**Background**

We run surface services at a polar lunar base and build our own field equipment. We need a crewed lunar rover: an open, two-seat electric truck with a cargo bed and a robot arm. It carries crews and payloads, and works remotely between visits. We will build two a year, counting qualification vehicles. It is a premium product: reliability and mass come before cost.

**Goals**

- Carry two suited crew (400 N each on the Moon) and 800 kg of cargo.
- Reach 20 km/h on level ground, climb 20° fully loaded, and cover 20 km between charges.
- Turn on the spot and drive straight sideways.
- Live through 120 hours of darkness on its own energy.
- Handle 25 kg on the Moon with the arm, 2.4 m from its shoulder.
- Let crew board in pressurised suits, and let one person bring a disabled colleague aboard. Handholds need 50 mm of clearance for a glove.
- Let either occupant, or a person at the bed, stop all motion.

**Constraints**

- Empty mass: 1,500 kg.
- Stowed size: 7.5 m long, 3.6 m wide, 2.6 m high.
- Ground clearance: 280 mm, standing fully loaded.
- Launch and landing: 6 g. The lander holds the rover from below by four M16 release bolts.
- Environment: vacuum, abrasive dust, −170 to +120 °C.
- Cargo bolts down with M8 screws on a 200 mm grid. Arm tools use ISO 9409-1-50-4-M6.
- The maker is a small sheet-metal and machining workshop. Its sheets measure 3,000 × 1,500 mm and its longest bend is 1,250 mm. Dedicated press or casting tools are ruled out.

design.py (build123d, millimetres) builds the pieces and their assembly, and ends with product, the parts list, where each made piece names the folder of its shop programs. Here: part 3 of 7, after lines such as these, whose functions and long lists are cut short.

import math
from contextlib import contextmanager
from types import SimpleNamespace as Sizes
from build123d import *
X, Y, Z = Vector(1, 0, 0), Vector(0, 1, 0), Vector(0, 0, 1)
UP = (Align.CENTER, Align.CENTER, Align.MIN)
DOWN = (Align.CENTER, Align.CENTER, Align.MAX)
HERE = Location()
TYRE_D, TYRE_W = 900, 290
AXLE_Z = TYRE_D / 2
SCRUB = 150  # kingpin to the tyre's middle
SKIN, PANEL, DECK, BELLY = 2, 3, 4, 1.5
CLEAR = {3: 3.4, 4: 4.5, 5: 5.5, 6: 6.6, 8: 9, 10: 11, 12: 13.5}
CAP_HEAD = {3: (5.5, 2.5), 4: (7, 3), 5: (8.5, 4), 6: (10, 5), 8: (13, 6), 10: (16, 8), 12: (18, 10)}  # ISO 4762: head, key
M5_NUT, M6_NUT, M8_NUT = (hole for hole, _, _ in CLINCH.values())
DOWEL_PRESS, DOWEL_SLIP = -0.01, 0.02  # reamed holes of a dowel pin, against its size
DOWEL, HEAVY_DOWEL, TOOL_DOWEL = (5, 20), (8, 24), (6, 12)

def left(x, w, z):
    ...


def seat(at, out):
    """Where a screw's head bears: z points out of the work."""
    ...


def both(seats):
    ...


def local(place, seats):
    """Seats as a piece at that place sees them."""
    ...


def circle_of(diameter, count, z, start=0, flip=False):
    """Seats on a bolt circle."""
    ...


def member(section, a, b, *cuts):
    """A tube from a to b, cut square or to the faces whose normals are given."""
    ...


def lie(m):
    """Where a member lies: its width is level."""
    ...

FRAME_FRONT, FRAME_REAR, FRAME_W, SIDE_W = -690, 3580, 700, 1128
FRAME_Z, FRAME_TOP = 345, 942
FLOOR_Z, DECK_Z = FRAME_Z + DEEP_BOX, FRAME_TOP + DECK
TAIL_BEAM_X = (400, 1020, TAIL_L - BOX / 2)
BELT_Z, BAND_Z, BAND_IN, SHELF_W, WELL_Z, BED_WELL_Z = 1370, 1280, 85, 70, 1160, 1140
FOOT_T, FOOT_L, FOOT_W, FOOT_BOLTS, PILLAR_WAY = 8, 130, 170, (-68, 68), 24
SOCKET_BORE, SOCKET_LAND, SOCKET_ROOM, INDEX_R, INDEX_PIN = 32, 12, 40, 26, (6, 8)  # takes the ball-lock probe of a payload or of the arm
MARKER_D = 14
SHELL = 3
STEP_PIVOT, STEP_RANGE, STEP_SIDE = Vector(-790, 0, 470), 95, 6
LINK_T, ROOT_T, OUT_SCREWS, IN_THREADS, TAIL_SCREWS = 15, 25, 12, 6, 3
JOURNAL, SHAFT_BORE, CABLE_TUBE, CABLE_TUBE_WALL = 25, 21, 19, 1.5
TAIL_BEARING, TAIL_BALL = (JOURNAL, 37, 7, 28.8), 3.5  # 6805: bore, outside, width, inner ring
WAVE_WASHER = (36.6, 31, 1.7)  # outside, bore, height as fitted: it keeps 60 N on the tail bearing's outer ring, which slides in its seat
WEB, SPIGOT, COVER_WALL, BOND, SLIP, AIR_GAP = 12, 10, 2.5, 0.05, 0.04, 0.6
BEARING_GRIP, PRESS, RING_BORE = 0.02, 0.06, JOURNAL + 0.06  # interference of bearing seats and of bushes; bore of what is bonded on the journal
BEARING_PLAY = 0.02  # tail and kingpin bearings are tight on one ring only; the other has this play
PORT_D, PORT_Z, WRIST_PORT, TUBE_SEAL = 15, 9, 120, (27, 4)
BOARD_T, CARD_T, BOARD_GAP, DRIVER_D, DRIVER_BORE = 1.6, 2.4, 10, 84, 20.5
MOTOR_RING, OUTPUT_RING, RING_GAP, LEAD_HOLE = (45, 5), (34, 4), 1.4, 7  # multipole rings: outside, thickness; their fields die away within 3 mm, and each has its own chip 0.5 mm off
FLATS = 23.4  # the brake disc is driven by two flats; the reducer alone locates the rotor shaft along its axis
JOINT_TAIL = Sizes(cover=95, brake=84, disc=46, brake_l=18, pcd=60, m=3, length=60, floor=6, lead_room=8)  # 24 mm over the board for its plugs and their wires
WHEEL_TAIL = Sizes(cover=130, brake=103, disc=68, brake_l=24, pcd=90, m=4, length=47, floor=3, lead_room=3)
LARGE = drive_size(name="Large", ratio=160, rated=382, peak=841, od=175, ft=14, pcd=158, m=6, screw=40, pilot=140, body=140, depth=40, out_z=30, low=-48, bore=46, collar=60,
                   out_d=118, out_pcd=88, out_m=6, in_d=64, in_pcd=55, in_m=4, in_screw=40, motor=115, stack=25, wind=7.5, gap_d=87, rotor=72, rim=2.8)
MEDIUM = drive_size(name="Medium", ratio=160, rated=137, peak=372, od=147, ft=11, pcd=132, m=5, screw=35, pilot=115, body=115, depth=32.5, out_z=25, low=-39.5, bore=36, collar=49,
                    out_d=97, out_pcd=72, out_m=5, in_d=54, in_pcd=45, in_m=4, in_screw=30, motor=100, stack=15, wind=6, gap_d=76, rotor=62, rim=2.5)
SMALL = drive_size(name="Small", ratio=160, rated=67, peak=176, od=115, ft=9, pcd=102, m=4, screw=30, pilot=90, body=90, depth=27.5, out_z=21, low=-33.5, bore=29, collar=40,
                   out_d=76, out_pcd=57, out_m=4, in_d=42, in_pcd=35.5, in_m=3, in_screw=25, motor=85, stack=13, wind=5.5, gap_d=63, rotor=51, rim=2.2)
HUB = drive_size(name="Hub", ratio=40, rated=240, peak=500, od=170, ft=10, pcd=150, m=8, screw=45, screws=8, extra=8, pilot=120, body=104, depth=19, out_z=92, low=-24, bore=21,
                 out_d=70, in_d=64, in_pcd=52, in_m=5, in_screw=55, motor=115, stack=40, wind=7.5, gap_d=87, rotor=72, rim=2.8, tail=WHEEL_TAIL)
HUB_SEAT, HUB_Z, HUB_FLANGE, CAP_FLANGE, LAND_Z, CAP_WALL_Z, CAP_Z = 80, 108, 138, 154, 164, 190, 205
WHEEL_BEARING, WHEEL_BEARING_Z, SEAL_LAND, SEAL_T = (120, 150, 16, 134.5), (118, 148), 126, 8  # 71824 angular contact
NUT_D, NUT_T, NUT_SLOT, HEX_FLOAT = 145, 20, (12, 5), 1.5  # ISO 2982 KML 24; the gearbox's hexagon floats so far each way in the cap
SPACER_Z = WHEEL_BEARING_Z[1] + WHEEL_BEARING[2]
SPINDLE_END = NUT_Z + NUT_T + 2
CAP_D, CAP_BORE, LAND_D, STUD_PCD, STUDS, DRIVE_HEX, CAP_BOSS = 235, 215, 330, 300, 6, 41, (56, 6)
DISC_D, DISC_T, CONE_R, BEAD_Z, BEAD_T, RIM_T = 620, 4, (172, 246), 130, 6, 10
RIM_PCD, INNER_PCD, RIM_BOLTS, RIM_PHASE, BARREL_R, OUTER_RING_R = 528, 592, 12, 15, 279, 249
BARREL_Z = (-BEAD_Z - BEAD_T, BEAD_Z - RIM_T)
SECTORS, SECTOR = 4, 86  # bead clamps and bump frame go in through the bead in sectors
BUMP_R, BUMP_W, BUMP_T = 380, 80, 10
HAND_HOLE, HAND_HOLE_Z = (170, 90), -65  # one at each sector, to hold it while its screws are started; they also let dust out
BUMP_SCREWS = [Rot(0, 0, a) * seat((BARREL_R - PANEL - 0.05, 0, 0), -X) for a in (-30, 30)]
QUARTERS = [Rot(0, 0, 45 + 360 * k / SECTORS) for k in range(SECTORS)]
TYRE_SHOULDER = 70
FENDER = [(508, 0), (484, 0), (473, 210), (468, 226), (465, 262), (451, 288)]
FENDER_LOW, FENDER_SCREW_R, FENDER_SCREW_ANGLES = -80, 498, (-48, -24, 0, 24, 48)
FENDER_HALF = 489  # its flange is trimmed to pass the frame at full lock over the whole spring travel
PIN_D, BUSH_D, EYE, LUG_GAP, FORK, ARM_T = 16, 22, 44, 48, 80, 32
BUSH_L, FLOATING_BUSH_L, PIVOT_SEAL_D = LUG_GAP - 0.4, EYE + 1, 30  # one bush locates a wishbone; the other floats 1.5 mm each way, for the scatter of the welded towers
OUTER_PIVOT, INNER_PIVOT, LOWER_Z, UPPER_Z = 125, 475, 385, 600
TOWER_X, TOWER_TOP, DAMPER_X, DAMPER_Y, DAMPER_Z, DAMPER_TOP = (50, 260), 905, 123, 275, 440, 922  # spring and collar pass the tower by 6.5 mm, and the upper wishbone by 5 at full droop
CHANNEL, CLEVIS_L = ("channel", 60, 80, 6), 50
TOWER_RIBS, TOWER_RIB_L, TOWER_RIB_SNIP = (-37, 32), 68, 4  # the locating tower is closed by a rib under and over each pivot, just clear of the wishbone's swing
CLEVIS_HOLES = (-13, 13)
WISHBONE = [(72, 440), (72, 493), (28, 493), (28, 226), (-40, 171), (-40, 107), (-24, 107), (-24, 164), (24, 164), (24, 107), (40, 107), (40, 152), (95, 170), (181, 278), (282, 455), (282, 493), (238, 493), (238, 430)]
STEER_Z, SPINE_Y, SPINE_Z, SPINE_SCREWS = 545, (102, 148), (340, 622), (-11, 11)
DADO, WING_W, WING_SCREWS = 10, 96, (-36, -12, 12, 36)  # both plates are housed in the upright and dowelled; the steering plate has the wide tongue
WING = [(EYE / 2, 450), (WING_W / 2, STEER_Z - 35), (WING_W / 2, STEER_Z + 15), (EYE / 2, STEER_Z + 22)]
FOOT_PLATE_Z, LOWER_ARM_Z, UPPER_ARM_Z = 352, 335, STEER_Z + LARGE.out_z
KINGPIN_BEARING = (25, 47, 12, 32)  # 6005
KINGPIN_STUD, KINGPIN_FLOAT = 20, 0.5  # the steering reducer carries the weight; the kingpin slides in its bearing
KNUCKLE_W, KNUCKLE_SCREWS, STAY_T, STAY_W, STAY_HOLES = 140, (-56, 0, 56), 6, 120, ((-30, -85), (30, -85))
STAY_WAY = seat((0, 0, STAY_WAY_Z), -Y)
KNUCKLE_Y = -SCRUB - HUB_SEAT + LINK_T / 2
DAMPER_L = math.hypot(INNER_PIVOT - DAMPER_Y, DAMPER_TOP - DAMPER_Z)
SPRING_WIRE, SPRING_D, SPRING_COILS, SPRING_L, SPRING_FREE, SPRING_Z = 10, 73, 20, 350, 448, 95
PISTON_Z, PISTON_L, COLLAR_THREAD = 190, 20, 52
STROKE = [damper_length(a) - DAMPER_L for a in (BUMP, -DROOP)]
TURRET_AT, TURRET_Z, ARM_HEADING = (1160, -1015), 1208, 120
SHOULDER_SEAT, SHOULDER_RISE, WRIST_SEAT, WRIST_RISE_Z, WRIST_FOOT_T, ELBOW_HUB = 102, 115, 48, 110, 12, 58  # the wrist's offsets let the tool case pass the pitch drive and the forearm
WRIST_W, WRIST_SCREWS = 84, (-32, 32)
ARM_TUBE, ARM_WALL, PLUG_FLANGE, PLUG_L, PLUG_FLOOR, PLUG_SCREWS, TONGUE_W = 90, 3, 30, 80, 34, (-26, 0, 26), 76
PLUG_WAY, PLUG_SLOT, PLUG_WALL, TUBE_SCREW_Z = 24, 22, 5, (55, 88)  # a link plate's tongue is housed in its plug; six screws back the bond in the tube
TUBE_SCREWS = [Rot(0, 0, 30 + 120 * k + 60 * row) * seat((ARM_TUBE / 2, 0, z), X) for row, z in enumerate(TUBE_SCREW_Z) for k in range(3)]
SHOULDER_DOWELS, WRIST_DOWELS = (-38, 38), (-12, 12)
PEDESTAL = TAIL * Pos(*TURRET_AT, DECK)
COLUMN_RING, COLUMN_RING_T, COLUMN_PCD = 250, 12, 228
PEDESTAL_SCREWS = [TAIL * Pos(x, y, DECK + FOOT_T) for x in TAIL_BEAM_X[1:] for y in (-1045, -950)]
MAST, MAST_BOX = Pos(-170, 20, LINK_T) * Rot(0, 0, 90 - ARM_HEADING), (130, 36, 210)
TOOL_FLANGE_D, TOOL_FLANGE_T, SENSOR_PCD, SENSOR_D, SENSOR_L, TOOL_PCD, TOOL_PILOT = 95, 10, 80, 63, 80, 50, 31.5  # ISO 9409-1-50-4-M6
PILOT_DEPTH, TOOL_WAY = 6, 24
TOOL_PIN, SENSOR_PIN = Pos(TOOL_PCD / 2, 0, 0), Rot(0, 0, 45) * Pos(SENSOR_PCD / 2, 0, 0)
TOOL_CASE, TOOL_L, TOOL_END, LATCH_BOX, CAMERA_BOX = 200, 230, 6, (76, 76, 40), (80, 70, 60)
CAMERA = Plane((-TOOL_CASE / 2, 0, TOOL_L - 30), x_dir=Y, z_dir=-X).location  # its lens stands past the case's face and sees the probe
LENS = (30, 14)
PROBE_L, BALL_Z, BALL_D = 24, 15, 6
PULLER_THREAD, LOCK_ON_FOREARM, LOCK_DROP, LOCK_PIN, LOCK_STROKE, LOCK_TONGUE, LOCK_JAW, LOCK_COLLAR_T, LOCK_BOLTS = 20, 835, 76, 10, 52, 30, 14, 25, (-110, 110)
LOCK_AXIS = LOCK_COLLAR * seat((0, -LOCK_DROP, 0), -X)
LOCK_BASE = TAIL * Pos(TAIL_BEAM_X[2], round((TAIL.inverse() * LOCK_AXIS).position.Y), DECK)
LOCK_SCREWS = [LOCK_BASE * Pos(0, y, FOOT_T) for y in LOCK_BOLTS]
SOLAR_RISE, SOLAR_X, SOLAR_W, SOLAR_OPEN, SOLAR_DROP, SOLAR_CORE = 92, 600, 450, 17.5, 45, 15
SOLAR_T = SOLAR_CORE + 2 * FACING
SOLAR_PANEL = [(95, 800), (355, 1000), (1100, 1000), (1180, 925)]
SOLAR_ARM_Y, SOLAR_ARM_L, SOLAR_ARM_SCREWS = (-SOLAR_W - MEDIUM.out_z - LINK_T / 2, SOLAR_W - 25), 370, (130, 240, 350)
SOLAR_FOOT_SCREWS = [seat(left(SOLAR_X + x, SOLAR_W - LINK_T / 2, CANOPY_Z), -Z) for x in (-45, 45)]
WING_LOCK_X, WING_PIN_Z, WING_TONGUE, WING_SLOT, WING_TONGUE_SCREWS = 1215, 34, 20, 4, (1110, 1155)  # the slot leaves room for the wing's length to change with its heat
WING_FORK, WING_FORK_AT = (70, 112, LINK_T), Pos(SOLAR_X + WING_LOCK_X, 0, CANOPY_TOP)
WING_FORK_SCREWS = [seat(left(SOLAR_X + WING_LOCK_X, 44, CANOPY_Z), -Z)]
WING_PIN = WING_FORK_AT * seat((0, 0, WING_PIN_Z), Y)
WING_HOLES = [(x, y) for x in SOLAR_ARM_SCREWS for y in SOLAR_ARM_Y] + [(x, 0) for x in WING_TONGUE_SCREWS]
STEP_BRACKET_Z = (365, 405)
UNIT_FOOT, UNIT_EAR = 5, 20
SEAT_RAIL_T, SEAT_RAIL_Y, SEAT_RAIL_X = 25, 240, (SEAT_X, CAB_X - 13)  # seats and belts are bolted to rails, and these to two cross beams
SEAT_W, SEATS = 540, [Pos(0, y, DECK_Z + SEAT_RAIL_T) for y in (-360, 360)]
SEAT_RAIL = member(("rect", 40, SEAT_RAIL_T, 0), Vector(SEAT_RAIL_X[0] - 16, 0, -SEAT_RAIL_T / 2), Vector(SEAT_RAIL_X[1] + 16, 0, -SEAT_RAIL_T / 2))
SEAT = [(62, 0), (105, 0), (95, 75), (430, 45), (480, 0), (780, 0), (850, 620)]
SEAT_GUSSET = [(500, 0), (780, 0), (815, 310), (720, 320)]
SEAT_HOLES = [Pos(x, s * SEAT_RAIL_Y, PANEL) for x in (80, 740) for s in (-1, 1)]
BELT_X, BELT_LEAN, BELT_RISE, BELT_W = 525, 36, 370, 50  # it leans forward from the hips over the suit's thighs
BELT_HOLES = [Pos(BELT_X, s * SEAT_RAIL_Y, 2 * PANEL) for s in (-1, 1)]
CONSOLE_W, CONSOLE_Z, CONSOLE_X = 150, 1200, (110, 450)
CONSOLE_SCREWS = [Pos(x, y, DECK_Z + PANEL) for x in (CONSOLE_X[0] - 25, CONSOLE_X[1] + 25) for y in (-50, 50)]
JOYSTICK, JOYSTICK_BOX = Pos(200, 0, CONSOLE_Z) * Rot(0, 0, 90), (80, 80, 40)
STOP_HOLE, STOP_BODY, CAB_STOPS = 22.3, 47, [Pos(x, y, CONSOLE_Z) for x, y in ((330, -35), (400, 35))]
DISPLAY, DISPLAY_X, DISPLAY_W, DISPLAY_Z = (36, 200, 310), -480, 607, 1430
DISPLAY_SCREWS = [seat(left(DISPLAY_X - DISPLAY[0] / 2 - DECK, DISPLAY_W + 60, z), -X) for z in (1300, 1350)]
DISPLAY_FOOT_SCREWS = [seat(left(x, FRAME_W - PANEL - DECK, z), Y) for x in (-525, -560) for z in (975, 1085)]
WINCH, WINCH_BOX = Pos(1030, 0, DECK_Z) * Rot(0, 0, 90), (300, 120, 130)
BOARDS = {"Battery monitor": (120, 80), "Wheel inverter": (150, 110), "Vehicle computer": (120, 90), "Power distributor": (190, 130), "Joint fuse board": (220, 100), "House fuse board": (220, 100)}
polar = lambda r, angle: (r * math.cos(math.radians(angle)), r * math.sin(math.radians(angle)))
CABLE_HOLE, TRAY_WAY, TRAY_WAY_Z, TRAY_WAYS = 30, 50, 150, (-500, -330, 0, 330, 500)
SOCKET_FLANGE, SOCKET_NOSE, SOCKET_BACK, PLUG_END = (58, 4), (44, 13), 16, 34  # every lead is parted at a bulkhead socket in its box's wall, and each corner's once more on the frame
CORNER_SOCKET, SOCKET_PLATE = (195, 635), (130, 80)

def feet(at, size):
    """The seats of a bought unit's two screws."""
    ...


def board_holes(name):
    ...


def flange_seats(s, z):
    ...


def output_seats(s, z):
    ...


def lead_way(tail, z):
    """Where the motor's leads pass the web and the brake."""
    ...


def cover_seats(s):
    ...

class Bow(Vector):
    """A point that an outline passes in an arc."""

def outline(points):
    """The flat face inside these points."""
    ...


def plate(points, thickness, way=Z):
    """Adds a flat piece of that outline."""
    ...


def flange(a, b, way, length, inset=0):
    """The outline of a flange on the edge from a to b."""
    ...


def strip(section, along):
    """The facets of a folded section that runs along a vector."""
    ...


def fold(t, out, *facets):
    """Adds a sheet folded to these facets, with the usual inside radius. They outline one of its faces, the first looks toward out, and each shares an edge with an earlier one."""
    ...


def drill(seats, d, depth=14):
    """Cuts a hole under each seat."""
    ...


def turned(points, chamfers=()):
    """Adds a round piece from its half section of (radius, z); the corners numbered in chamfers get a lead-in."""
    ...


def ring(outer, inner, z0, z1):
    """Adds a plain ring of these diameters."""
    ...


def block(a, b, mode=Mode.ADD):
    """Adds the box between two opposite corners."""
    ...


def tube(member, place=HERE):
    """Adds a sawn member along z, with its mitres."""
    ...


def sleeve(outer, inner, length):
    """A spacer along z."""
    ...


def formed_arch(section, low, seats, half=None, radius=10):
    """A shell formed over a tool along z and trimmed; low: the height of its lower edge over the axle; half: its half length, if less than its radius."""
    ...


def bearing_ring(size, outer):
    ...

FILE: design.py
def grooved_ring(size, outer):
    bore, od, width, middle = size
    row = TAIL_BALL + 0.02 * outer
    with BuildPart() as race:
        add(bearing_ring(size, outer))
        with BuildSketch(Plane.XY.offset((width - row) / 2)):
            Circle((bore + od) / 4 + row / 2)
            Circle(middle / 2, mode=Mode.SUBTRACT)
        extrude(amount=row, mode=Mode.SUBTRACT if outer else Mode.ADD)
    return race.part


def make_wave_washer():
    outside, bore, high = WAVE_WASHER
    return sleeve(outside, bore, high)


def unit(size, round_top=False, m=5):
    """A bought case on a foot with two ears."""
    length, width, height = size
    with BuildPart() as case:
        Cylinder(width / 2, height, align=UP) if round_top else Box(length, width, height, align=UP)
        fillet(case.edges().group_by(Axis.Z)[-1], 3)
        Box(length + 2 * UNIT_EAR, min(width, 60), UNIT_FOOT, align=UP)
        drill(feet(HERE, size), CLEAR[m], UNIT_FOOT)
    return case.part


def reducer_case(s):
    top, room = s.out_z - 1, s.out_d / 2 + 0.45
    with BuildPart() as case:
        turned([(s.in_d / 2 + 0.45, -s.depth), (s.pilot / 2, -s.depth), (s.pilot / 2, 0), (s.od / 2, 0), (s.od / 2, s.ft), (s.body / 2, s.ft), (s.body / 2, top), (room, top), (room, 2), (s.in_d / 2 + 0.45, 2)], (1, 6))
        drill(flange_seats(s, s.ft), CLEAR[s.m], s.ft)
    return case.part


def reducer_output(s):
    with BuildPart() as output:
        turned([(s.bore / 2, 2.3), (s.out_d / 2, 2.3), (s.out_d / 2, s.out_z), (s.collar / 2, s.out_z), (s.collar / 2, s.out_z - 2), (s.bore / 2, s.out_z - 2)], (2,))
        drill(output_seats(s, s.out_z), s.out_m, 1.5 * s.out_m)
    return output.part


def make_hub_reducer_output():
    shoulder, end = CAP_WALL_Z - HEX_FLOAT - HUB_SEAT, CAP_Z + HEX_FLOAT - HUB_SEAT
    with BuildPart() as output:
        turned([(0, 2.3), (HUB.out_d / 2, 2.3), (HUB.out_d / 2, shoulder), (0, shoulder)])
        with BuildSketch(Plane.XY.offset(shoulder)):
            RegularPolygon((DRIVE_HEX - 0.1) / 2, 6, major_radius=False)
        extrude(amount=end - shoulder)
        drill([Pos(0, 0, end)], 10, 26)
    return output.part


def reducer_input(s):
    with BuildPart() as shaft:
        ring(s.in_d, s.bore, s.low, 2)
        drill(circle_of(s.in_pcd, IN_THREADS, s.low, flip=True), s.in_m, 1.5 * s.in_m)
    return shaft.part


def stator(s):
    inner, outer, top = s.gap_d / 2, s.motor / 2, s.stack_z + s.stack
    with BuildPart() as winding:
        turned([(inner, s.stack_z), (inner + 1.3, s.stack_z), (inner + 1.3, s.stack_z - s.wind), (outer - s.rim, s.stack_z - s.wind), (outer - s.rim, s.stack_z), (outer, s.stack_z),
                (outer, top), (outer - s.rim, top), (outer - s.rim, top + s.wind), (inner + 1.3, top + s.wind), (inner + 1.3, top), (inner, top)], (2, 3, 8, 9))
    return winding.part


def rotor(s):
    with BuildPart() as magnets:
        ring(s.gap_d - 2 * AIR_GAP, s.rotor, s.stack_z - 2, s.low - 4)
    return magnets.part


def motor_housing(s):
    flange_z = -LINK_T - max(s.thread_l + 3, s.depth - LINK_T + 5)
    body, spigot, room = max(s.motor + 10, s.tail.cover) / 2, s.tail.cover / 2 - COVER_WALL - SLIP / 2, s.motor / 2 - s.rim + 1
    outside = [(s.od / 2, flange_z), (body, flange_z)] if s.od / 2 > body else []
    pocket, floor, way = (TAIL_BEARING[1] + BEARING_PLAY) / 2, s.web_z - TAIL_BEARING[2] - WAVE_WASHER[2], WAVE_WASHER[1] / 2 - 0.5
    with BuildPart() as housing:
        turned([((s.pilot + SLIP) / 2, -LINK_T), (s.od / 2, -LINK_T), *outside, (body, s.back_z + SPIGOT), (spigot, s.back_z + SPIGOT), (spigot, s.back_z), (way, s.back_z),
                (way, floor), (pocket, floor), (pocket, s.web_z), (room, s.web_z), (room, s.stack_z), ((s.motor + BOND) / 2, s.stack_z), ((s.motor + BOND) / 2, -s.depth - 1), ((s.pilot + SLIP) / 2, -s.depth - 1)],
               [0, 1, *(k + len(outside) for k in (4, 8, 12))])
        drill(flange_seats(s, -LINK_T), s.m, s.thread_l)
        drill(circle_of(s.tail.pcd, TAIL_SCREWS, s.web_z), s.tail.m, WEB)
        drill([Pos(0, 0, s.back_z) * at for at in cover_seats(s)], 4, 14)
        drill([Rot(0, 0, turn) * lead_way(s.tail, s.web_z) for turn in ((0, WRIST_PORT) if s is SMALL else (0,))], LEAD_HOLE, WEB)
    return housing.part


def rotor_shaft(s):
    end, seat_r, journal = s.brake_z - BOARD_GAP + 1.5, (s.rotor - BOND) / 2, (JOURNAL + BEARING_GRIP) / 2
    with BuildPart() as shaft:
        turned([((s.in_d + SLIP) / 2, s.low + 3), (s.rotor / 2 + 2, s.low + 3), (s.rotor / 2 + 2, s.low - 4), (seat_r, s.low - 4), (seat_r, s.heel_z), (JOURNAL / 2 + 1, s.heel_z),
                (JOURNAL / 2 + 1, s.web_z), (journal, s.web_z), (journal, end), (SHAFT_BORE / 2, end), (SHAFT_BORE / 2, s.low), ((s.in_d + SLIP) / 2, s.low)], (0, 4, 8))
        drill(circle_of(s.in_pcd, TAIL_SCREWS, s.low), CLEAR[s.in_m], s.low - s.heel_z)
        for side in (-1, 1):
            block((-JOURNAL / 2, side * FLATS / 2, end), (JOURNAL / 2, side * JOURNAL, s.back_z), Mode.SUBTRACT)
    return shaft.part


def brake_body(tail):
    with BuildPart() as brake:
        ring(tail.brake, tail.disc, -tail.brake_l, 0)
        drill(circle_of(tail.pcd, TAIL_SCREWS, 0), CLEAR[tail.m], tail.brake_l)
        drill([lead_way(tail, 0)], LEAD_HOLE, tail.brake_l)
    return brake.part


def brake_disc(tail):
    with BuildPart() as disc:
        with BuildSketch(Plane.XY.offset(-1)):
            Circle(RING_BORE / 2)
            Rectangle(RING_BORE + 1, FLATS + SLIP, mode=Mode.INTERSECT)
        bore = extrude(amount=2 - tail.brake_l, mode=Mode.PRIVATE)
        ring(tail.disc - 0.6, JOURNAL / 2, 1 - tail.brake_l, -1)
        add(bore, mode=Mode.SUBTRACT)
    return disc.part


def make_resolver_stator():
    with BuildPart() as resolver:
        ring(WHEEL_TAIL.brake, 53, -8, 0)
        drill(circle_of(WHEEL_TAIL.pcd, TAIL_SCREWS, 0), CLEAR[WHEEL_TAIL.m], 8)
        drill([lead_way(WHEEL_TAIL, 0)], LEAD_HOLE, 8)
    return resolver.part


def make_resolver_rotor():
    with BuildPart() as resolver:
        ring(52.4, RING_BORE, -8, 0)
    return resolver.part


def drive_cover(s):
    outer, end, floor = s.tail.cover / 2, -s.tail.length, s.tail.floor - s.tail.length
    way, pocket = CABLE_TUBE / 2 + 0.5, TUBE_SEAL[0] / 2
    middle = [(0, end), (0, floor)] if s is HUB else [(pocket, end), (pocket, end + TUBE_SEAL[1]), (way, end + TUBE_SEAL[1]), (way, floor)]
    with BuildPart() as cover:
        turned([(outer - COVER_WALL, SPIGOT), (outer, SPIGOT), (outer, end), *middle, (outer - COVER_WALL, floor)], (0, 2) if s is HUB else (0, 2, 3))
        drill(cover_seats(s), CLEAR[4], 2 * COVER_WALL)
        drill([seat((outer, 0, floor + PORT_Z), X)], PORT_D, 3 * COVER_WALL)  # cable way
    return cover.part


def make_port_bush():
    with BuildPart() as port:  # potted round its cables after wiring
        turned([(6.6, 1.5), (9, 1.5), (9, 0), (PORT_D / 2 + 0.1, 0), (PORT_D / 2 + 0.1, -3.5), (6.6, -3.5)])
    return port.part


def grommet(hole, bore, panel):
    with BuildPart() as guard:
        turned([(bore / 2, 2), (hole / 2 + 3.5, 2), (hole / 2 + 3.5, 0), (hole / 2, 0), (hole / 2, -panel), (hole / 2 + 1.5, -panel), (hole / 2, -panel - 3), (bore / 2, -panel - 3)], (0, 1, 7))
    return guard.part


def output_collar(s):
    with BuildPart() as collar:  # carries the cable tube and centres the next link
        turned([((CABLE_TUBE + BOND) / 2, -2), ((s.collar - SLIP) / 2, -2), ((s.collar - SLIP) / 2, 3), ((CABLE_TUBE + BOND) / 2, 3)], (1, 2, 3))
    return collar.part


def cable_tube(s):
    return member(("tube", CABLE_TUBE, CABLE_TUBE, CABLE_TUBE_WALL), Z * s.end_z, Z * (s.out_z + 3))


def make_joint_driver():
    with BuildPart() as board:
        ring(DRIVER_D, DRIVER_BORE, 0, BOARD_T)
        drill(circle_of(JOINT_TAIL.pcd, TAIL_SCREWS, BOARD_T), 3.2)
        drill([Pos(*polar(JOINT_TAIL.pcd / 2, -30), BOARD_T)], LEAD_HOLE)  # for the leads of motor and brake
    return board.part


def bare_board(name):
    with BuildPart() as board:
        Box(*BOARDS[name], CARD_T, align=UP)
        drill(board_holes(name), 3.2)
    return board.part


def link_plate(radius, tongue, width, z0=-LINK_T, thickness=LINK_T):
    """Adds a round plate with a tongue toward +x."""
    corner = Vector(tongue, width / 2)
    turn = math.atan2(corner.Y, corner.X) + math.acos(radius / corner.length)
    x, y = radius * math.cos(turn), radius * math.sin(turn)
    plate([(tongue, width / 2, z0), (x, y, z0), Bow(-radius, 0, z0), (x, -y, z0), (tongue, -width / 2, z0)], thickness)


def drive_holes(s):
    """Cuts the bore and the screw holes of a drive in the plate under z = 0."""
    drill([HERE], s.pilot + SLIP, LINK_T)
    drill(flange_seats(s, 0), CLEAR[s.m], LINK_T)


def output_holes(s, top=LINK_T):
    drill([Pos(0, 0, top)], s.collar, top)
    drill(output_seats(s, top), CLEAR[s.out_m], top)


def counterbores(seats, m, depth):
    """Cuts screw holes whose heads lie sunk; the seats are on the face."""
    drill(seats, CLEAR[m], depth)
    drill(seats, CAP_HEAD[m][0] + 1, m + 0.5)


def drive_plate(s, tongue, width, screws, m=8, dowels=(), pin=DOWEL):
    """The plate that holds a drive, with tapped holes and dowel holes in the end of its tongue."""
    with BuildPart() as holder:
        link_plate(s.od / 2, tongue, width)
        drive_holes(s)
        drill([seat((tongue, y, -LINK_T / 2), X) for y in screws], m, 3 * m)
        for y in dowels:
            drill([seat((tongue, y, -LINK_T / 2), X)], pin[0] + DOWEL_SLIP, pin[1] / 2 + 3)
    return holder.part


def link_root(s, tongue):
    with BuildPart() as root:
        link_plate(s.out_d / 2 + 2, tongue + PLUG_SLOT, TONGUE_W, 0, ROOT_T)
        output_holes(s, ROOT_T)
        drill([seat((tongue + PLUG_SLOT, y, ROOT_T / 2), X) for y in PLUG_SCREWS], 8, 24)
    return root.part


def make_spindle():
    base, bore, journal = HUB_SEAT + HUB.ft, (HUB.body + SLIP) / 2, (WHEEL_BEARING[0] + BEARING_GRIP) / 2
    with BuildPart() as spindle:  # its nose is threaded M120 x 2
        turned([(bore, base), (HUB.od / 2, base), (HUB.od / 2, base + HUB.extra), (SEAL_LAND / 2, base + HUB.extra), (SEAL_LAND / 2, WHEEL_BEARING_Z[0]),
                (journal, WHEEL_BEARING_Z[0]), (journal, SPACER_Z - 5), (WHEEL_BEARING[0] / 2, SPACER_Z - 4), (WHEEL_BEARING[0] / 2, SPINDLE_END), (bore, SPINDLE_END)], (0, 4, 8))
        drill(flange_seats(HUB, base + HUB.extra), CLEAR[HUB.m], HUB.extra)
    return spindle.part


def make_wheel_hub():
    bore, pilot, nose = (WHEEL_BEARING[1] - 2 * BEARING_GRIP) / 2, (CAP_BORE - SLIP) / 2, LAND_Z + 2
    low, high = WHEEL_BEARING_Z[0] + WHEEL_BEARING[2], WHEEL_BEARING_Z[1]
    with BuildPart() as hub:
        turned([(bore, HUB_Z), (bore + 12, HUB_Z), (bore + 12, HUB_FLANGE), (LAND_D / 2, HUB_FLANGE), (LAND_D / 2, CAP_FLANGE), (pilot, CAP_FLANGE), (pilot, CAP_FLANGE + 5),
                (bore + 10, CAP_FLANGE + 5), (bore + 10, nose), (bore, nose), (bore, high), (bore - 4, high), (bore - 4, low), (bore, low)], (0, 6, 9))
        drill(circle_of(STUD_PCD, STUDS, CAP_FLANGE), 12, CAP_FLANGE - HUB_FLANGE)
    return hub.part

def make_hub_cap():
    with BuildPart() as cap:  # the drive flange between gearbox and hub
        turned([(CAP_BORE / 2, CAP_FLANGE), (LAND_D / 2, CAP_FLANGE), (LAND_D / 2, LAND_Z), (CAP_D / 2, LAND_Z), (CAP_D / 2, CAP_Z - 5), (CAP_D / 2 - 5, CAP_Z), (0, CAP_Z), (0, CAP_WALL_Z), (CAP_BORE / 2, CAP_WALL_Z)], (0,))
        with BuildSketch(Plane.XY.offset(CAP_Z)):
            RegularPolygon(DRIVE_HEX / 2, 6, major_radius=False)
        extrude(amount=CAP_WALL_Z - CAP_Z, mode=Mode.SUBTRACT)
        drill(circle_of(STUD_PCD, STUDS, LAND_Z), CLEAR[12], LAND_Z - CAP_FLANGE)
    return cap.part


def disc_line():
    """The inner face of the wheel disc, as (radius, z)."""
    with BuildLine() as line:
        FilletPolyline((CAP_D / 2 + 0.5, LAND_Z), (CONE_R[0], LAND_Z), (CONE_R[1], BEAD_Z + BEAD_T), (DISC_D / 2, BEAD_Z + BEAD_T), radius=16)
    return line.wire()


def band(line, t):
    """The section between a line and its parallel on the left, with square ends."""
    far = line.offset_2d(t, side=Side.LEFT, closed=False)
    ends = [min((far @ 0, far @ 1), key=lambda p: (p - line @ k).length) for k in (0, 1)]
    return Face(Wire([*line.edges(), *far.edges(), *(Edge.make_line(line @ k, ends[k]) for k in (0, 1))]))


def make_wheel_disc():
    section = Plane.XZ * band(disc_line(), DISC_T)
    with BuildPart() as disc:
        revolve(section, Axis.Z)
        drill(circle_of(STUD_PCD, STUDS, LAND_Z + DISC_T), CLEAR[12])
        drill(circle_of(RIM_PCD, RIM_BOLTS, BEAD_Z + BEAD_T + DISC_T, RIM_PHASE), CLEAR[8])
    return disc.part


def make_spring_tyre():
    side, crown, bead = TYRE_W / 2, TYRE_D / 2, BEAD_Z + BEAD_T
    with BuildLine() as line:
        FilletPolyline((OUTER_RING_R, bead), (DISC_D / 2 + 8, bead), (DISC_D / 2 + 40, side), (crown, side), (crown, -side), (DISC_D / 2 + 40, -side), (DISC_D / 2 + 8, -bead), (BARREL_R + 1, -bead),
                       radius=[30, 30, TYRE_SHOULDER, TYRE_SHOULDER, 30, 30])
    section = Plane.XZ * band(Wire([e.reversed() for e in line.wire().order_edges()[::-1]]), BEAD_T)
    with BuildPart() as tyre:
        revolve(section, Axis.Z)
        drill(circle_of(RIM_PCD, RIM_BOLTS, bead, RIM_PHASE) + circle_of(INNER_PCD, RIM_BOLTS, -bead, RIM_PHASE, True), CLEAR[8], BEAD_T)
    return tyre.part


def rim_ring(outer, inner, pcd, t, hole):
    with BuildPart() as rim:
        ring(2 * outer, 2 * inner, 0, t)
        drill(circle_of(pcd, RIM_BOLTS, t, RIM_PHASE), hole)
    return rim.part


def make_rim_barrel():
    with BuildPart() as barrel:
        ring(2 * BARREL_R, 2 * (BARREL_R - PANEL), *BARREL_Z)
        drill([quarter * s for quarter in QUARTERS for s in BUMP_SCREWS], CLEAR[6])
        for quarter in QUARTERS:
            for r in (BARREL_R, BARREL_R - 25):  # cut in the flat, so its ends stand radially
                with BuildSketch(Plane(quarter * Plane((r, 0, HAND_HOLE_Z), x_dir=Y, z_dir=X).location)):
                    SlotOverall(HAND_HOLE[0] * r / BARREL_R, HAND_HOLE[1])
            loft(mode=Mode.SUBTRACT)
    return barrel.part


def sector(outer, inner, z, thickness, span=SECTOR):
    """Adds a part of a ring, about +x."""
    at = lambda r, a: Vector(r, 0, z).rotate(Axis.Z, a * span / 2)
    plate([at(outer, -1), Bow(outer, 0, z), at(outer, 1), at(inner, 1), Bow(inner, 0, z), at(inner, -1)], thickness)


def make_bead_clamp():
    with BuildPart() as clamp:
        sector(DISC_D / 2, BARREL_R + 2, 0, RIM_T)
        drill(circle_of(INNER_PCD, RIM_BOLTS, RIM_T), 8)
    return clamp.part


def make_bump_web():
    with BuildPart() as web:
        sector(BUMP_R, BARREL_R + 0.05, -BUMP_T / 2, BUMP_T)
        drill([Rot(0, 0, a) * Pos((BUMP_R + BARREL_R) / 2 + 2, 0, BUMP_T / 2) for a in (-36, -22, -7.5, 7.5, 22, 36)], 62)
        drill(BUMP_SCREWS, 6, 22)
    return web.part


def make_bump_shoe():
    with BuildPart() as shoe:
        sector(BUMP_R + SKIN + 0.05, BUMP_R + 0.05, -BUMP_W / 2, BUMP_W)
    return shoe.part


def make_fender():
    return formed_arch(FENDER, FENDER_LOW, [Rot(0, 0, a) * Pos(0, FENDER_SCREW_R, SHELL) for a in FENDER_SCREW_ANGLES], FENDER_HALF)


def make_fender_stay():
    foot, spread = UPPER_ARM_Z + LINK_T, FENDER_SCREW_ANGLES[-1] + 3
    at = lambda r, a: Vector(r * math.sin(math.radians(a)), 0, AXLE_Z + r * math.cos(math.radians(a)))
    root = [Vector(x, 0, foot) for x in (-STAY_W / 2, STAY_W / 2)]
    with BuildPart() as stay:
        fold(STAY_T, Y, [p + Y * STAY_T if not isinstance(p, Bow) else Bow(*(p + Y * STAY_T)) for p in (*root, root[1] + Z * 52, at(FENDER[0][0], spread), Bow(*at(FENDER[0][0], 0)), at(FENDER[0][0], -spread), root[0] + Z * 52)],
             flange(root[0] + Y * STAY_T, root[1] + Y * STAY_T, -Y, 112))
        for s in (-1, 1):
            window = outline([at(270, s * 6), at(470, s * 3), Bow(*at(470, s * 23)), at(470, s * 43), at(270, s * 28)])
            extrude(window.fillet_2d(12, window.vertices()), amount=STAY_T, dir=Y, mode=Mode.SUBTRACT)
        drill([seat(at(FENDER_SCREW_R, a), -Y) for a in FENDER_SCREW_ANGLES], 5)
        drill([Pos(x, y, foot + STAY_T) for x, y in STAY_HOLES], CLEAR[6])
        drill([STAY_WAY], CABLE_HOLE)
    return stay.part


def wishbone(crotch, clevis):
    with BuildPart() as arm:
        with BuildSketch(Plane.XY.offset(-ARM_T / 2)) as shape:
            Polygon(*WISHBONE, *crotch, align=None)
            fillet([v for v in shape.vertices() if OUTER_PIVOT < v.Y < INNER_PIVOT], 8)
        extrude(amount=ARM_T)
        drill([seat((FORK / 2, OUTER_PIVOT, 0), X)], PIN_D, FORK)
        drill([seat((x + EYE / 2, INNER_PIVOT, 0), X) for x in TOWER_X], BUSH_D, EYE)
        if clevis:
            drill([Pos(DAMPER_X + x, DAMPER_Y, ARM_T / 2) for x in CLEVIS_HOLES], 8, ARM_T)
    return arm.part


def bush(length):
    bore, outer = (PIN_D + PRESS) / 2, (BUSH_D + PRESS) / 2  # the bore closes to 16 as the bush goes in; it runs on a pin with a dry film
    with BuildPart() as bearing:
        turned([(bore, -length / 2), (outer, -length / 2), (outer, length / 2), (bore, length / 2)], (0, 1, 2, 3))
    return bearing.part


def lugs(m, pivots, reach, holes=()):
    """A channel with pin holes through both flanges."""
    with BuildPart() as piece:
        tube(m)
        drill([seat((m.section[1] / 2, reach, z), X) for z in pivots], PIN_D, m.section[1])
        for x in holes:
            drill([seat((x, 0, pivots[0]), -Y)], CLEAR[8], m.section[3])
    return piece.part


def make_tower_rib():
    _, width, _, wall = CHANNEL
    with BuildPart() as rib:
        block((wall + 0.1 - width / 2, wall, -wall / 2), (width / 2 - wall - 0.1, wall + TOWER_RIB_L, wall / 2))
        chamfer(rib.edges().filter_by(Axis.Z).group_by(Axis.Y)[0], TOWER_RIB_SNIP)
    return rib.part


def upright_blank():
    front, back = SPINE_Y
    half = [(EYE / 2, SPINE_Z[0]), *WING, (EYE / 2, SPINE_Z[1])]
    with BuildPart() as blank:
        plate([(x, front, z) for x, z in half] + [(-x, front, z) for x, z in half[::-1]], back - front, Y)
        fillet([e for e in blank.edges().filter_by(Axis.Y) if abs(e.center().X) < EYE / 2 + 1 and SPINE_Z[0] < e.center().Z < SPINE_Z[1]], 10)
        drill([seat((EYE / 2, OUTER_PIVOT, z), X) for z in (LOWER_Z, UPPER_Z)], BUSH_D, EYE)
        for z, places in spine_joints():
            counterbores([seat((x, back, z), Y) for x in places], 8, back - front)
    return blank.part


def spine_joints():
    """The middle of each plate on the upright, and its screws."""
    return [(STEER_Z - LINK_T / 2, WING_SCREWS), (FOOT_PLATE_Z + LINK_T / 2, SPINE_SCREWS)]


def make_upright():
    with BuildPart() as upright:
        add(upright_blank())
        for z, _ in spine_joints():
            block((-WING_W, SPINE_Y[0], z - (LINK_T + SLIP) / 2), (WING_W, SPINE_Y[0] + DADO, z + (LINK_T + SLIP) / 2), Mode.SUBTRACT)
            drill([seat((0, SPINE_Y[0] + DADO, z), -Y)], DOWEL[0] + DOWEL_PRESS, DOWEL[1] / 2 + 3)
    return upright.part


def make_kingpin_plate():
    tongue = SPINE_Y[0] + DADO
    with BuildPart() as holder:  # its pocket is closed above, against dust
        link_plate(38, tongue, EYE - 2)
        drill([HERE], KINGPIN_BEARING[1] - BEARING_GRIP, KINGPIN_BEARING[2])
        drill([HERE], KINGPIN_BEARING[1] - 6, KINGPIN_BEARING[2] + 1)
        drill([seat((tongue, y, -LINK_T / 2), X) for y in SPINE_SCREWS], 8, 24)
        drill([seat((tongue, 0, -LINK_T / 2), X)], DOWEL[0] + DOWEL_SLIP, DOWEL[1] / 2 + 3)
    return holder.part


def make_socket_plate():
    with BuildPart() as holder:
        block((-SOCKET_PLATE[1] / 2, -SOCKET_PLATE[1] / 2, -PANEL), (SOCKET_PLATE[0] - SOCKET_PLATE[1] / 2, SOCKET_PLATE[1] / 2, 0))
        fillet(holder.edges().filter_by(Axis.Z), 6)
        drill([HERE], TRAY_WAY)
    return holder.part


def make_bulkhead_socket():
    (rim, t), (nose, reach) = SOCKET_FLANGE, SOCKET_NOSE
    with BuildPart() as socket:
        turned([(0, -SOCKET_BACK), (TRAY_WAY / 2, -SOCKET_BACK), (TRAY_WAY / 2, 0), (rim / 2, 0), (rim / 2, t), (nose / 2, t), (nose / 2, reach), (0, reach)], (1, 6))
    return socket.part


def make_harness_plug():
    nose, reach = SOCKET_NOSE
    with BuildPart() as shell:
        turned([(0, reach), (nose / 2, reach), (nose / 2, SOCKET_FLANGE[1]), (TRAY_WAY / 2, SOCKET_FLANGE[1]), (TRAY_WAY / 2, PLUG_END), (0, PLUG_END)], (3, 4))
    return shell.part


def make_kingpin():
    top, stud, journal = FOOT_PLATE_Z - LOWER_ARM_Z, (KINGPIN_STUD + PRESS) / 2, (KINGPIN_BEARING[0] - BEARING_PLAY) / 2
    shoulder, end = top - KINGPIN_FLOAT, top + KINGPIN_BEARING[2]
    with BuildPart() as pin:
        turned([(0, 0), (stud, 0), (stud, LINK_T), (15, LINK_T), (15, shoulder), (journal, shoulder), (journal, end), (0, end)], (1, 6))
    return pin.part


def knuckle_arm(upper):
    reach = SCRUB + HUB_SEAT
    with BuildPart() as arm:
        link_plate(LARGE.out_d / 2 + 2 if upper else 30, reach, KNUCKLE_W, 0)
        drill([Pos(-KNUCKLE_Y, y, LINK_T) for y in KNUCKLE_SCREWS], CLEAR[8], LINK_T)
        drill([Pos(160, 0, LINK_T)], 64, LINK_T)
        if upper:
            drill([Pos(0, 0, LINK_T)], LARGE.collar, LINK_T)
            counterbores(output_seats(LARGE, LINK_T), LARGE.out_m, LINK_T)
            drill([Pos(-y, x, LINK_T) for x, y in STAY_HOLES], 6, LINK_T)
        else:
            drill([Pos(0, 0, LINK_T)], KINGPIN_STUD, LINK_T)
    return arm.part


def make_hub_plate():
    high, low, wide, edge = UPPER_ARM_Z - AXLE_Z, LOWER_ARM_Z + LINK_T - AXLE_Z, HUB.od / 2 + 3, KNUCKLE_W / 2
    half = [(edge, low), (wide, -40), (wide, 40), (edge, high)]
    with BuildPart() as holder:
        plate([(x, y, -LINK_T) for x, y in half] + [(-x, y, -LINK_T) for x, y in half[::-1]], LINK_T)
        drive_holes(HUB)
        drill([seat((x, y, -LINK_T / 2), Y * math.copysign(1, y)) for x in KNUCKLE_SCREWS for y in (low, high)], 8, 24)
    return holder.part


def damper_eye(z):
    with Locations(Pos(0, 0, z) * Rot(0, 90, 0)):
        Cylinder(14, ARM_T)
        Cylinder(BUSH_D / 2 - 1, BUSH_L)
        Cylinder(PIN_D / 2 + 0.01, BUSH_L, mode=Mode.SUBTRACT)


def make_damper_barrel():
    low, high = PISTON_Z + STROKE[0], PISTON_Z + PISTON_L + STROKE[1]
    with BuildPart() as barrel:
        turned([(0, 12), (11, 12), (11, SPRING_Z - 25), (COLLAR_THREAD / 2, SPRING_Z - 25), (COLLAR_THREAD / 2, SPRING_Z + 15), (23, SPRING_Z + 15), (23, high + 20), (8.05, high + 20), (8.05, high), (20, high), (20, low), (0, low)])
        damper_eye(0)
    return barrel.part


def make_damper_rod():
    seat_z = SPRING_Z + SPRING_L
    with BuildPart() as rod:
        turned([(0, PISTON_Z), (19.95, PISTON_Z), (19.95, PISTON_Z + PISTON_L), (8, PISTON_Z + PISTON_L), (8, seat_z - 8), (COLLAR_THREAD / 2, seat_z - 8), (COLLAR_THREAD / 2, seat_z), (SPRING_D / 2, seat_z),
                (SPRING_D / 2, seat_z + 8), (11, seat_z + 16), (11, DAMPER_L - 12), (0, DAMPER_L - 12)])
        damper_eye(DAMPER_L)
    return rod.part


def make_pedestal_base():
    with BuildPart() as base:
        block((TAIL_BEAM_X[1] - 22 - TURRET_AT[0], -112, 0), (TAIL_BEAM_X[2] + 22 - TURRET_AT[0], 112, FOOT_T))
        fillet(base.edges().filter_by(Axis.Z), 12)
        drill(local(PEDESTAL, PEDESTAL_SCREWS), CLEAR[8])
        drill([Pos(0, 0, FOOT_T)], 100)
    return base.part


def make_column_ring():
    with BuildPart() as top:
        ring(COLUMN_RING, LARGE.od + 5, 0, COLUMN_RING_T)
        drill(circle_of(COLUMN_PCD, 6, COLUMN_RING_T), 8)
    return top.part


def make_turret_plate():
    with BuildPart() as holder:
        Cylinder(COLUMN_RING / 2, LINK_T, align=DOWN)
        drive_holes(LARGE)
        drill(circle_of(COLUMN_PCD, 6, 0), CLEAR[8], LINK_T)
    return holder.part


def make_shoulder_foot():
    with BuildPart() as foot:
        plate([(75, -SHOULDER_SEAT - 5, 0), (75, 40, 0), (40, 75, 0), (-270, 85, 0), (-270, 40, 0), (-140, -40, 0), (-75, -SHOULDER_SEAT - 5, 0)], LINK_T)
        fillet(foot.edges().filter_by(Axis.Z), 8)
        drill([Pos(0, 0, LINK_T)], LARGE.collar, LINK_T)
        counterbores(output_seats(LARGE, LINK_T), LARGE.out_m, LINK_T)
        counterbores([seat((x, LINK_T / 2 - SHOULDER_SEAT, 0), -Z) for x in KNUCKLE_SCREWS], 8, LINK_T)
        drill([Pos(x, LINK_T / 2 - SHOULDER_SEAT, LINK_T) for x in SHOULDER_DOWELS], HEAVY_DOWEL[0] + DOWEL_PRESS, LINK_T)
        drill(feet(MAST, MAST_BOX), 5, 2 * LINK_T)
    return foot.part


def make_wrist_foot():
    with BuildPart() as foot:
        link_plate(SMALL.out_d / 2 + 2, WRIST_SEAT + 2, WRIST_W, 0, WRIST_FOOT_T)
        output_holes(SMALL, WRIST_FOOT_T)
        counterbores([seat((WRIST_SEAT - LINK_T / 2, y, 0), -Z) for y in WRIST_SCREWS], 6, WRIST_FOOT_T)
        drill([Pos(WRIST_SEAT - LINK_T / 2, y, WRIST_FOOT_T) for y in WRIST_DOWELS], DOWEL[0] + DOWEL_PRESS, WRIST_FOOT_T)
    return foot.part


def plug_blank():
    spigot, top = ARM_TUBE / 2 - ARM_WALL - 0.1, PLUG_FLANGE + PLUG_L
    with BuildPart() as plug:
        turned([(0, 0), (ARM_TUBE / 2, 0), (ARM_TUBE / 2, PLUG_FLANGE), (spigot, PLUG_FLANGE), (spigot, top), (spigot - PLUG_WALL, top), (spigot - PLUG_WALL, PLUG_FLOOR), (0, PLUG_FLOOR)], (1, 4))
        drill([Pos(x, 0, PLUG_FLOOR) for x in PLUG_SCREWS], CLEAR[8], PLUG_FLOOR)
        drill([Pos(0, PLUG_WAY, PLUG_FLOOR)], 18, PLUG_FLOOR)  # cable way
        drill(TUBE_SCREWS, 6)
    return plug.part


def tube_plug(t):
    with BuildPart() as plug:
        add(plug_blank())
        Box(2 * ARM_TUBE, t + SLIP, PLUG_SLOT, align=UP, mode=Mode.SUBTRACT)
    return plug.part


def make_tube_plug():
    return tube_plug(ROOT_T)


def make_end_plug():
    return tube_plug(LINK_T)


def arm_tube(length):
    """A carbon tube between two plugs, which lie so far apart."""
    with BuildPart() as pipe:
        ring(ARM_TUBE, ARM_TUBE - 2 * ARM_WALL, 0, length - 2 * PLUG_FLANGE)
        drill([end * s for end in (Pos(0, 0, -PLUG_FLANGE), Pos(0, 0, length - PLUG_FLANGE) * Rot(180, 0, 0)) for s in TUBE_SCREWS], 6.1)
    return pipe.part


def make_lock_collar():
    r, foot = ARM_TUBE / 2 + 8, -LOCK_DROP - 13
    with BuildPart() as collar:
        with BuildSketch(Plane.XY.offset(-LOCK_COLLAR_T / 2)) as shape:
            Circle(r)
            Rectangle(LOCK_TONGUE, -foot, align=(Align.CENTER, Align.MAX))
            fillet([v for v in shape.vertices() if foot + 1 < v.Y < -1], 8)
            Circle(ARM_TUBE / 2 + 0.1, mode=Mode.SUBTRACT)
        extrude(amount=LOCK_COLLAR_T)
        drill([seat((LOCK_TONGUE / 2, -LOCK_DROP, 0), X)], LOCK_PIN + 0.2, LOCK_TONGUE)
    return collar.part


def make_lock_fork():
    pin = LOCK_BASE.inverse() * LOCK_AXIS
    across = Vector(pin.z_axis.direction.X, pin.z_axis.direction.Y, 0)
    gap = LOCK_TONGUE / 2 + 2
    with BuildPart() as fork:
        with BuildSketch():
            RectangleRounded(90, 2 * LOCK_BOLTS[1] + 30, 12)
        extrude(amount=FOOT_T)
        with BuildSketch(Plane((pin.position.X, pin.position.Y, FOOT_T), x_dir=across, z_dir=Z)):
            with Locations(*((s * (gap + LOCK_JAW / 2), 0) for s in (-1, 1))):
                Rectangle(LOCK_JAW, 36)
        extrude(amount=round(pin.position.Z) + 16 - FOOT_T)
        drill([pin * Pos(0, 0, 2 * gap + LOCK_JAW)], PULLER_THREAD, 2 * gap + LOCK_JAW)
        drill([pin], LOCK_PIN + 0.2, 2 * gap + LOCK_JAW)
        drill(local(LOCK_BASE, LOCK_SCREWS), CLEAR[8])
    return fork.part


def make_pin_puller():
    nose, tip = LOCK_TONGUE / 2 + 4, LOCK_TONGUE / 2 + 4 + LOCK_JAW
    bore, head = LOCK_PIN / 2 + 0.03, tip + 24
    with BuildPart() as case:
        turned([(bore, nose), (PULLER_THREAD / 2, nose), (PULLER_THREAD / 2, tip), (16, tip), (16, head + LOCK_STROKE + 14), (0, head + LOCK_STROKE + 14), (0, head + LOCK_STROKE + 6), (8.05, head + LOCK_STROKE + 6), (8.05, head), (bore, head)], (1, 4))
    return case.part


def make_lock_pin():
    head = LOCK_TONGUE / 2 + 4 + LOCK_JAW + 24
    with BuildPart() as pin:
        turned([(0, -LOCK_TONGUE), (LOCK_PIN / 2, -LOCK_TONGUE), (LOCK_PIN / 2, head), (8, head), (8, head + 6), (0, head + 6)], (1,))
    return pin.part


def make_elbow_hub():
    outer, pilot = LARGE.out_d / 2, LARGE.collar / 2
    with BuildPart() as hub:
        turned([(pilot, 0), (outer, 0), (outer, ELBOW_HUB), (pilot - SLIP / 2, ELBOW_HUB), (pilot - SLIP / 2, ELBOW_HUB + 3), (20, ELBOW_HUB + 3), (20, 4), (pilot, 4)], (0, 1, 2, 4))
        drill(output_seats(LARGE, ELBOW_HUB), 7.5, ELBOW_HUB)
    return hub.part


def make_tool_flange():
    with BuildPart() as adapter:
        turned([(SMALL.collar / 2, 0), (TOOL_FLANGE_D / 2, 0), (TOOL_FLANGE_D / 2, TOOL_FLANGE_T), (SMALL.collar / 2, TOOL_FLANGE_T)], (0, 1, 2))
        counterbores(output_seats(SMALL, TOOL_FLANGE_T), SMALL.out_m, TOOL_FLANGE_T)
        drill(circle_of(SENSOR_PCD, 4, TOOL_FLANGE_T), 5)
        drill([SENSOR_PIN * Pos(0, 0, TOOL_FLANGE_T)], TOOL_DOWEL[0] + DOWEL_PRESS, TOOL_FLANGE_T)
    return adapter.part


def make_force_sensor():
    pilot, way = (SMALL.collar - SLIP) / 2, TOOL_WAY / 2
    with BuildPart() as sensor:
        turned([(way, -3), (pilot, -3), (pilot, 0), (TOOL_FLANGE_D / 2, 0), (TOOL_FLANGE_D / 2, 6), (SENSOR_D / 2, 6), (SENSOR_D / 2, SENSOR_L), (TOOL_PILOT / 2, SENSOR_L),
                (TOOL_PILOT / 2, SENSOR_L - PILOT_DEPTH), (way, SENSOR_L - PILOT_DEPTH)], (1, 4, 6, 7))
        drill(circle_of(SENSOR_PCD, 4, 6), CLEAR[5], 6)
        drill(circle_of(TOOL_PCD, 4, SENSOR_L, 45), 6)
        drill([SENSOR_PIN * Pos(0, 0, 6), TOOL_PIN * Pos(0, 0, SENSOR_L)], TOOL_DOWEL[0] + DOWEL_SLIP, 7)
    return sensor.part


def make_tool_spigot():
    slip, tight = (TOOL_PILOT - SLIP) / 2, (TOOL_PILOT + PRESS) / 2
    with BuildPart() as spigot:
        turned([(TOOL_WAY / 2, 1 - PILOT_DEPTH), (slip, 1 - PILOT_DEPTH), (slip, 0), (tight, 0.5), (tight, TOOL_END), (TOOL_PILOT / 2 + 1.5, TOOL_END), (TOOL_PILOT / 2 + 1.5, TOOL_END + 2), (TOOL_WAY / 2, TOOL_END + 2)], (1,))
    return spigot.part


def tool_end(face):
    with BuildPart() as end:
        Box(TOOL_CASE, TOOL_CASE, TOOL_END, align=UP)
        drill([Pos(0, 0, TOOL_END)], 68 if face else TOOL_PILOT)
        if face:
            drill(feet(Pos(0, 0, TOOL_END), LATCH_BOX), 5)
        else:
            drill(circle_of(TOOL_PCD, 4, TOOL_END, 45), CLEAR[6])
            drill([TOOL_PIN * Pos(0, 0, TOOL_END)], TOOL_DOWEL[0] + DOWEL_PRESS)
    return end.part


def make_latch_head():
    face, probe = LATCH_BOX[2], SOCKET_BORE / 2 - 0.1
    with BuildPart() as head:  # its probe enters a payload socket; the balls, drawn in, come out behind the socket's shoulder
        add(unit(LATCH_BOX, True))
        turned([(0, face), (probe, face), (probe, face + PROBE_L - 5), (probe - 4, face + PROBE_L), (0, face + PROBE_L)])
        drill([Rot(0, 0, 60 * k + 30) * seat((probe, 0, face + BALL_Z), X) for k in range(6)], BALL_D, 1)
        with Locations((INDEX_R, 0, face)):
            Cylinder(INDEX_PIN[0] / 2, INDEX_PIN[1], align=UP)
    return head.part


def make_tool_camera():
    with BuildPart() as camera:
        add(unit(CAMERA_BOX))
        with Locations(Plane((0, 0, 0.6 * CAMERA_BOX[2]), z_dir=(CAMERA.inverse() * Pos(CAMERA.position + Z)).position).offset(CAMERA_BOX[1] / 2)):
            Cylinder(LENS[0] / 2, LENS[1], align=UP)
    return camera.part


def solar_bracket(driven):
    with BuildPart() as bracket:
        link_plate(MEDIUM.od / 2 if driven else 26, SOLAR_RISE, KNUCKLE_W)
        drive_holes(MEDIUM) if driven else drill([HERE], BUSH_D, LINK_T)
        drill([seat((SOLAR_RISE, s.position.X - SOLAR_X, -LINK_T / 2), X) for s in SOLAR_FOOT_SCREWS], 8, 24)
    return bracket.part


def step_bracket(driven):
    r, back = MEDIUM.od / 2 if driven else 26, FRAME_FRONT - STEP_PIVOT.X
    low, high = FRAME_Z + 3 - STEP_PIVOT.Z, FLOOR_Z - STEP_PIVOT.Z
    around = [Vector(r, 0, -LINK_T).rotate(Axis.Z, a) for a in (30, 135, 235)]
    with BuildPart() as bracket:
        plate([(back, low, -LINK_T), (back, high, -LINK_T), around[0], Bow(*around[1]), around[2], (back - 40, low, -LINK_T)], LINK_T)
        drive_holes(MEDIUM) if driven else drill([HERE], BUSH_D, LINK_T)
        drill([seat((back, z - STEP_PIVOT.Z, -LINK_T / 2), X) for z in STEP_BRACKET_Z], 8, 22)
    return bracket.part


def solar_arm(driven):
    r, start = MEDIUM.out_d / 2 + 2, SOLAR_PANEL[0][0]
    around = [Vector(r, 0).rotate(Axis.Z, a) for a in (80, 180, 275)]
    with BuildPart() as arm:
        plate([(start - 10, -SOLAR_DROP), (SOLAR_ARM_L, -SOLAR_DROP), (SOLAR_ARM_L, 22 - SOLAR_DROP), around[0], Bow(*around[1]), around[2]], LINK_T)
        output_holes(MEDIUM) if driven else drill([Pos(0, 0, LINK_T)], 12, LINK_T)
        drill([seat((x, -SOLAR_DROP, LINK_T / 2), -Y) for x in SOLAR_ARM_SCREWS], 8, 21)
    return arm.part


def make_wing_tongue():
    rest, under, end = WING_FORK[2] - SOLAR_RISE, -SOLAR_DROP - SOLAR_T, SOLAR_PANEL[-1][0] + 4
    start, pin = WING_TONGUE_SCREWS[0] - 20, WING_PIN_Z - SOLAR_RISE
    with BuildPart() as tongue:  # about the wing's hinge, with y up
        plate([(start, rest), (WING_LOCK_X, rest), Bow(WING_LOCK_X + pin - rest, pin), (WING_LOCK_X, 2 * pin - rest), (end + 8, 2 * pin - rest), (end + 8, under), (start, under)], WING_TONGUE)
        fillet(tongue.edges().filter_by(Axis.Z).sort_by_distance((end + 8, under, 0))[0], 7.5)
        with BuildSketch():
            with Locations((WING_LOCK_X, pin)):
                SlotCenterToCenter(WING_SLOT, LOCK_PIN + 0.2)
        extrude(amount=WING_TONGUE, mode=Mode.SUBTRACT)
        drill([seat((x, under, WING_TONGUE / 2), Y) for x in WING_TONGUE_SCREWS], 8, under - rest)
    return tongue.part


def make_wing_fork():
    length, width, t = WING_FORK
    gap, pin = LOCK_TONGUE / 2 + 4, WING_FORK_AT.inverse() * WING_PIN
    with BuildPart() as fork:
        with BuildSketch():
            RectangleRounded(length, width, 12)
        extrude(amount=t)
        with BuildSketch(Plane.XY.offset(t)):
            with GridLocations(0, 2 * gap + LOCK_JAW, 1, 2):
                Rectangle(40, LOCK_JAW)
        extrude(amount=WING_PIN_Z + 20 - t)
        drill([pin * Pos(0, 0, gap + LOCK_JAW)], PULLER_THREAD, LOCK_JAW)
        drill([pin], LOCK_PIN + 0.2, gap + LOCK_JAW)
        drill([Pos(0, s.position.Y, t) for s in both(WING_FORK_SCREWS)], 8, t)
    return fork.part


def solar_layer(thickness, hole):
    with BuildPart() as layer:
        plate([(x, -w, 0) for x, w in SOLAR_PANEL] + [(x, w, 0) for x, w in SOLAR_PANEL[::-1]], thickness)
        drill([Pos(x, y, thickness) for x, y in WING_HOLES], hole, thickness)
    return layer.part


def slab(length, width, thickness):
    with BuildPart() as sheet:
        Box(length, width, thickness, align=UP)
    return sheet.part


def make_antenna():
    with BuildPart() as antenna:
        turned([(0, 0), (16, 0), (16, 24), (6, 30), (6, 150), (0, 150)], (4,))
        drill([Rot(180, 0, 0)], 8, 18)
    return antenna.part


def make_seat():
    facets = strip([Vector(x, -SEAT_W / 2, z) for x, z in SEAT], Y * SEAT_W)
    back = facets[-1]
    with BuildPart() as shell:  # the shelf and the wings take the suit's backpack
        fold(PANEL, -Z, facets[4], *facets[3::-1], back, flange(back[0], back[1], -X, 110, 70), flange(back[3], back[2], -X, 110, 70))
        drill(SEAT_HOLES + BELT_HOLES, CLEAR[8])
    return shell.part


def make_seat_gusset():
    with BuildPart() as gusset:
        plate([Vector(x, 0, z) for x, z in SEAT_GUSSET], PANEL, Y)
    return gusset.part


def make_seat_rail():
    holes = lambda seats: [Pos(s.position.X, 0, 0) for s in seats]
    with BuildPart() as rail:
        tube(SEAT_RAIL, lie(SEAT_RAIL))
        drill([Pos(x, 0, 0) for x in SEAT_RAIL_X], CLEAR[8], SEAT_RAIL_T)
        drill(holes(SEAT_HOLES[::2] + BELT_HOLES[:1]), 8, SEAT_RAIL_T)
    return rail.part


def make_lap_belt():
    w, lean = SEAT_RAIL_Y - 16, Pos(BELT_X, 0, PANEL) * Rot(0, -BELT_LEAN, 0)
    with BuildPart() as belt:
        with BuildSketch(Plane(lean * Plane.YZ.offset(-BELT_W / 2).location)):
            RectangleRounded(2 * w, 2 * BELT_RISE, 130)
            RectangleRounded(2 * w - 4, 2 * BELT_RISE - 4, 128, mode=Mode.SUBTRACT)
        extrude(amount=BELT_W)
        split(bisect_by=Plane.XY.offset(PANEL))
        for s in (-1, 1):
            block((BELT_X - 32, s * (w - 4), PANEL), (BELT_X + 32, s * (SEAT_RAIL_Y + 18), 2 * PANEL))
        with Locations(lean * Pos(0, 0, BELT_RISE + 4)):
            Box(64, 80, 20)  # buckle
        drill(BELT_HOLES, CLEAR[8], PANEL)
    return belt.part


def make_console():
    (x0, x1), foot = CONSOLE_X, DECK_Z + PANEL
    section = [(x0 - 45, foot), (x0, foot), (x0, CONSOLE_Z), (x1, CONSOLE_Z), (x1, foot), (x1 + 45, foot)]
    with BuildPart() as console:
        fold(PANEL, Z, *strip([Vector(x, -CONSOLE_W / 2, z) for x, z in section], Y * CONSOLE_W))
        drill(CONSOLE_SCREWS, CLEAR[5])
        drill(feet(JOYSTICK, JOYSTICK_BOX), M5_NUT)
        drill([JOYSTICK, *CAB_STOPS], STOP_HOLE)
    return console.part


def make_joystick():
    with BuildPart() as stick:
        add(unit(JOYSTICK_BOX))
        turned([(0, 40), (28, 40), (10, 75), (10, 100), (20, 110), (22, 190), (14, 205), (0, 205)])
    return stick.part

def make_stop_button():
    with BuildPart() as button:
        turned([(0, -STOP_BODY), (11, -STOP_BODY), (11, 0), (14.75, 0), (14.75, 11), (9, 11), (9, 20), (20, 20), (20, 33), (14, 39), (0, 39)])
    return button.part


def make_marker_lamp():
    with BuildPart() as lamp:
        turned([(0, -18), (MARKER_D / 2, -18), (MARKER_D / 2, 0), (9, 0), (9, 22), (6, 28), (0, 28)])
    return lamp.part


def make_display():
    with BuildPart() as display:
        Box(*DISPLAY)
        fillet(display.edges().filter_by(Axis.X), 12)
        block((DISPLAY[0] / 2 - 1, 14 - DISPLAY[1] / 2, 14 - DISPLAY[2] / 2), (DISPLAY[0] / 2, DISPLAY[1] / 2 - 14, DISPLAY[2] / 2 - 14), Mode.SUBTRACT)
        drill(both(local(Pos(left(DISPLAY_X, DISPLAY_W, DISPLAY_Z)), DISPLAY_SCREWS)), 5, 16)
    return display.part


def make_left_display_bracket():
    x, w, low, high = DISPLAY_X - DISPLAY[0] / 2, FRAME_W - PANEL, DECK_Z + 10, BELT_Z
    corner = [left(x, w, low), left(x, w, high)]
    with BuildPart() as bracket:  # an angle on the wall of the wheel well
        fold(DECK, -Y, [*corner, left(x - 30, w, high), left(x - 80, w, WELL_Z), left(x - 80, w, low)], flange(*corner, Y, 50))
        drill(DISPLAY_SCREWS + DISPLAY_FOOT_SCREWS, CLEAR[5])
    return bracket.part


def make_winch():
    length, width, height = WINCH_BOX
    with BuildPart() as winch:
        Box(length + 2 * UNIT_EAR, width, UNIT_FOOT, align=UP)
        for x0, x1, d in ((-150, -70, 120), (-70, 50, 80), (50, 150, 120)):  # motor, drum, gearing
            with Locations(Pos(x0, 0, height / 2 - 1) * Rot(0, 90, 0)):
                Cylinder(d / 2, x1 - x0, align=UP)
        drill(feet(HERE, WINCH_BOX), CLEAR[8], UNIT_FOOT)
    return winch.part
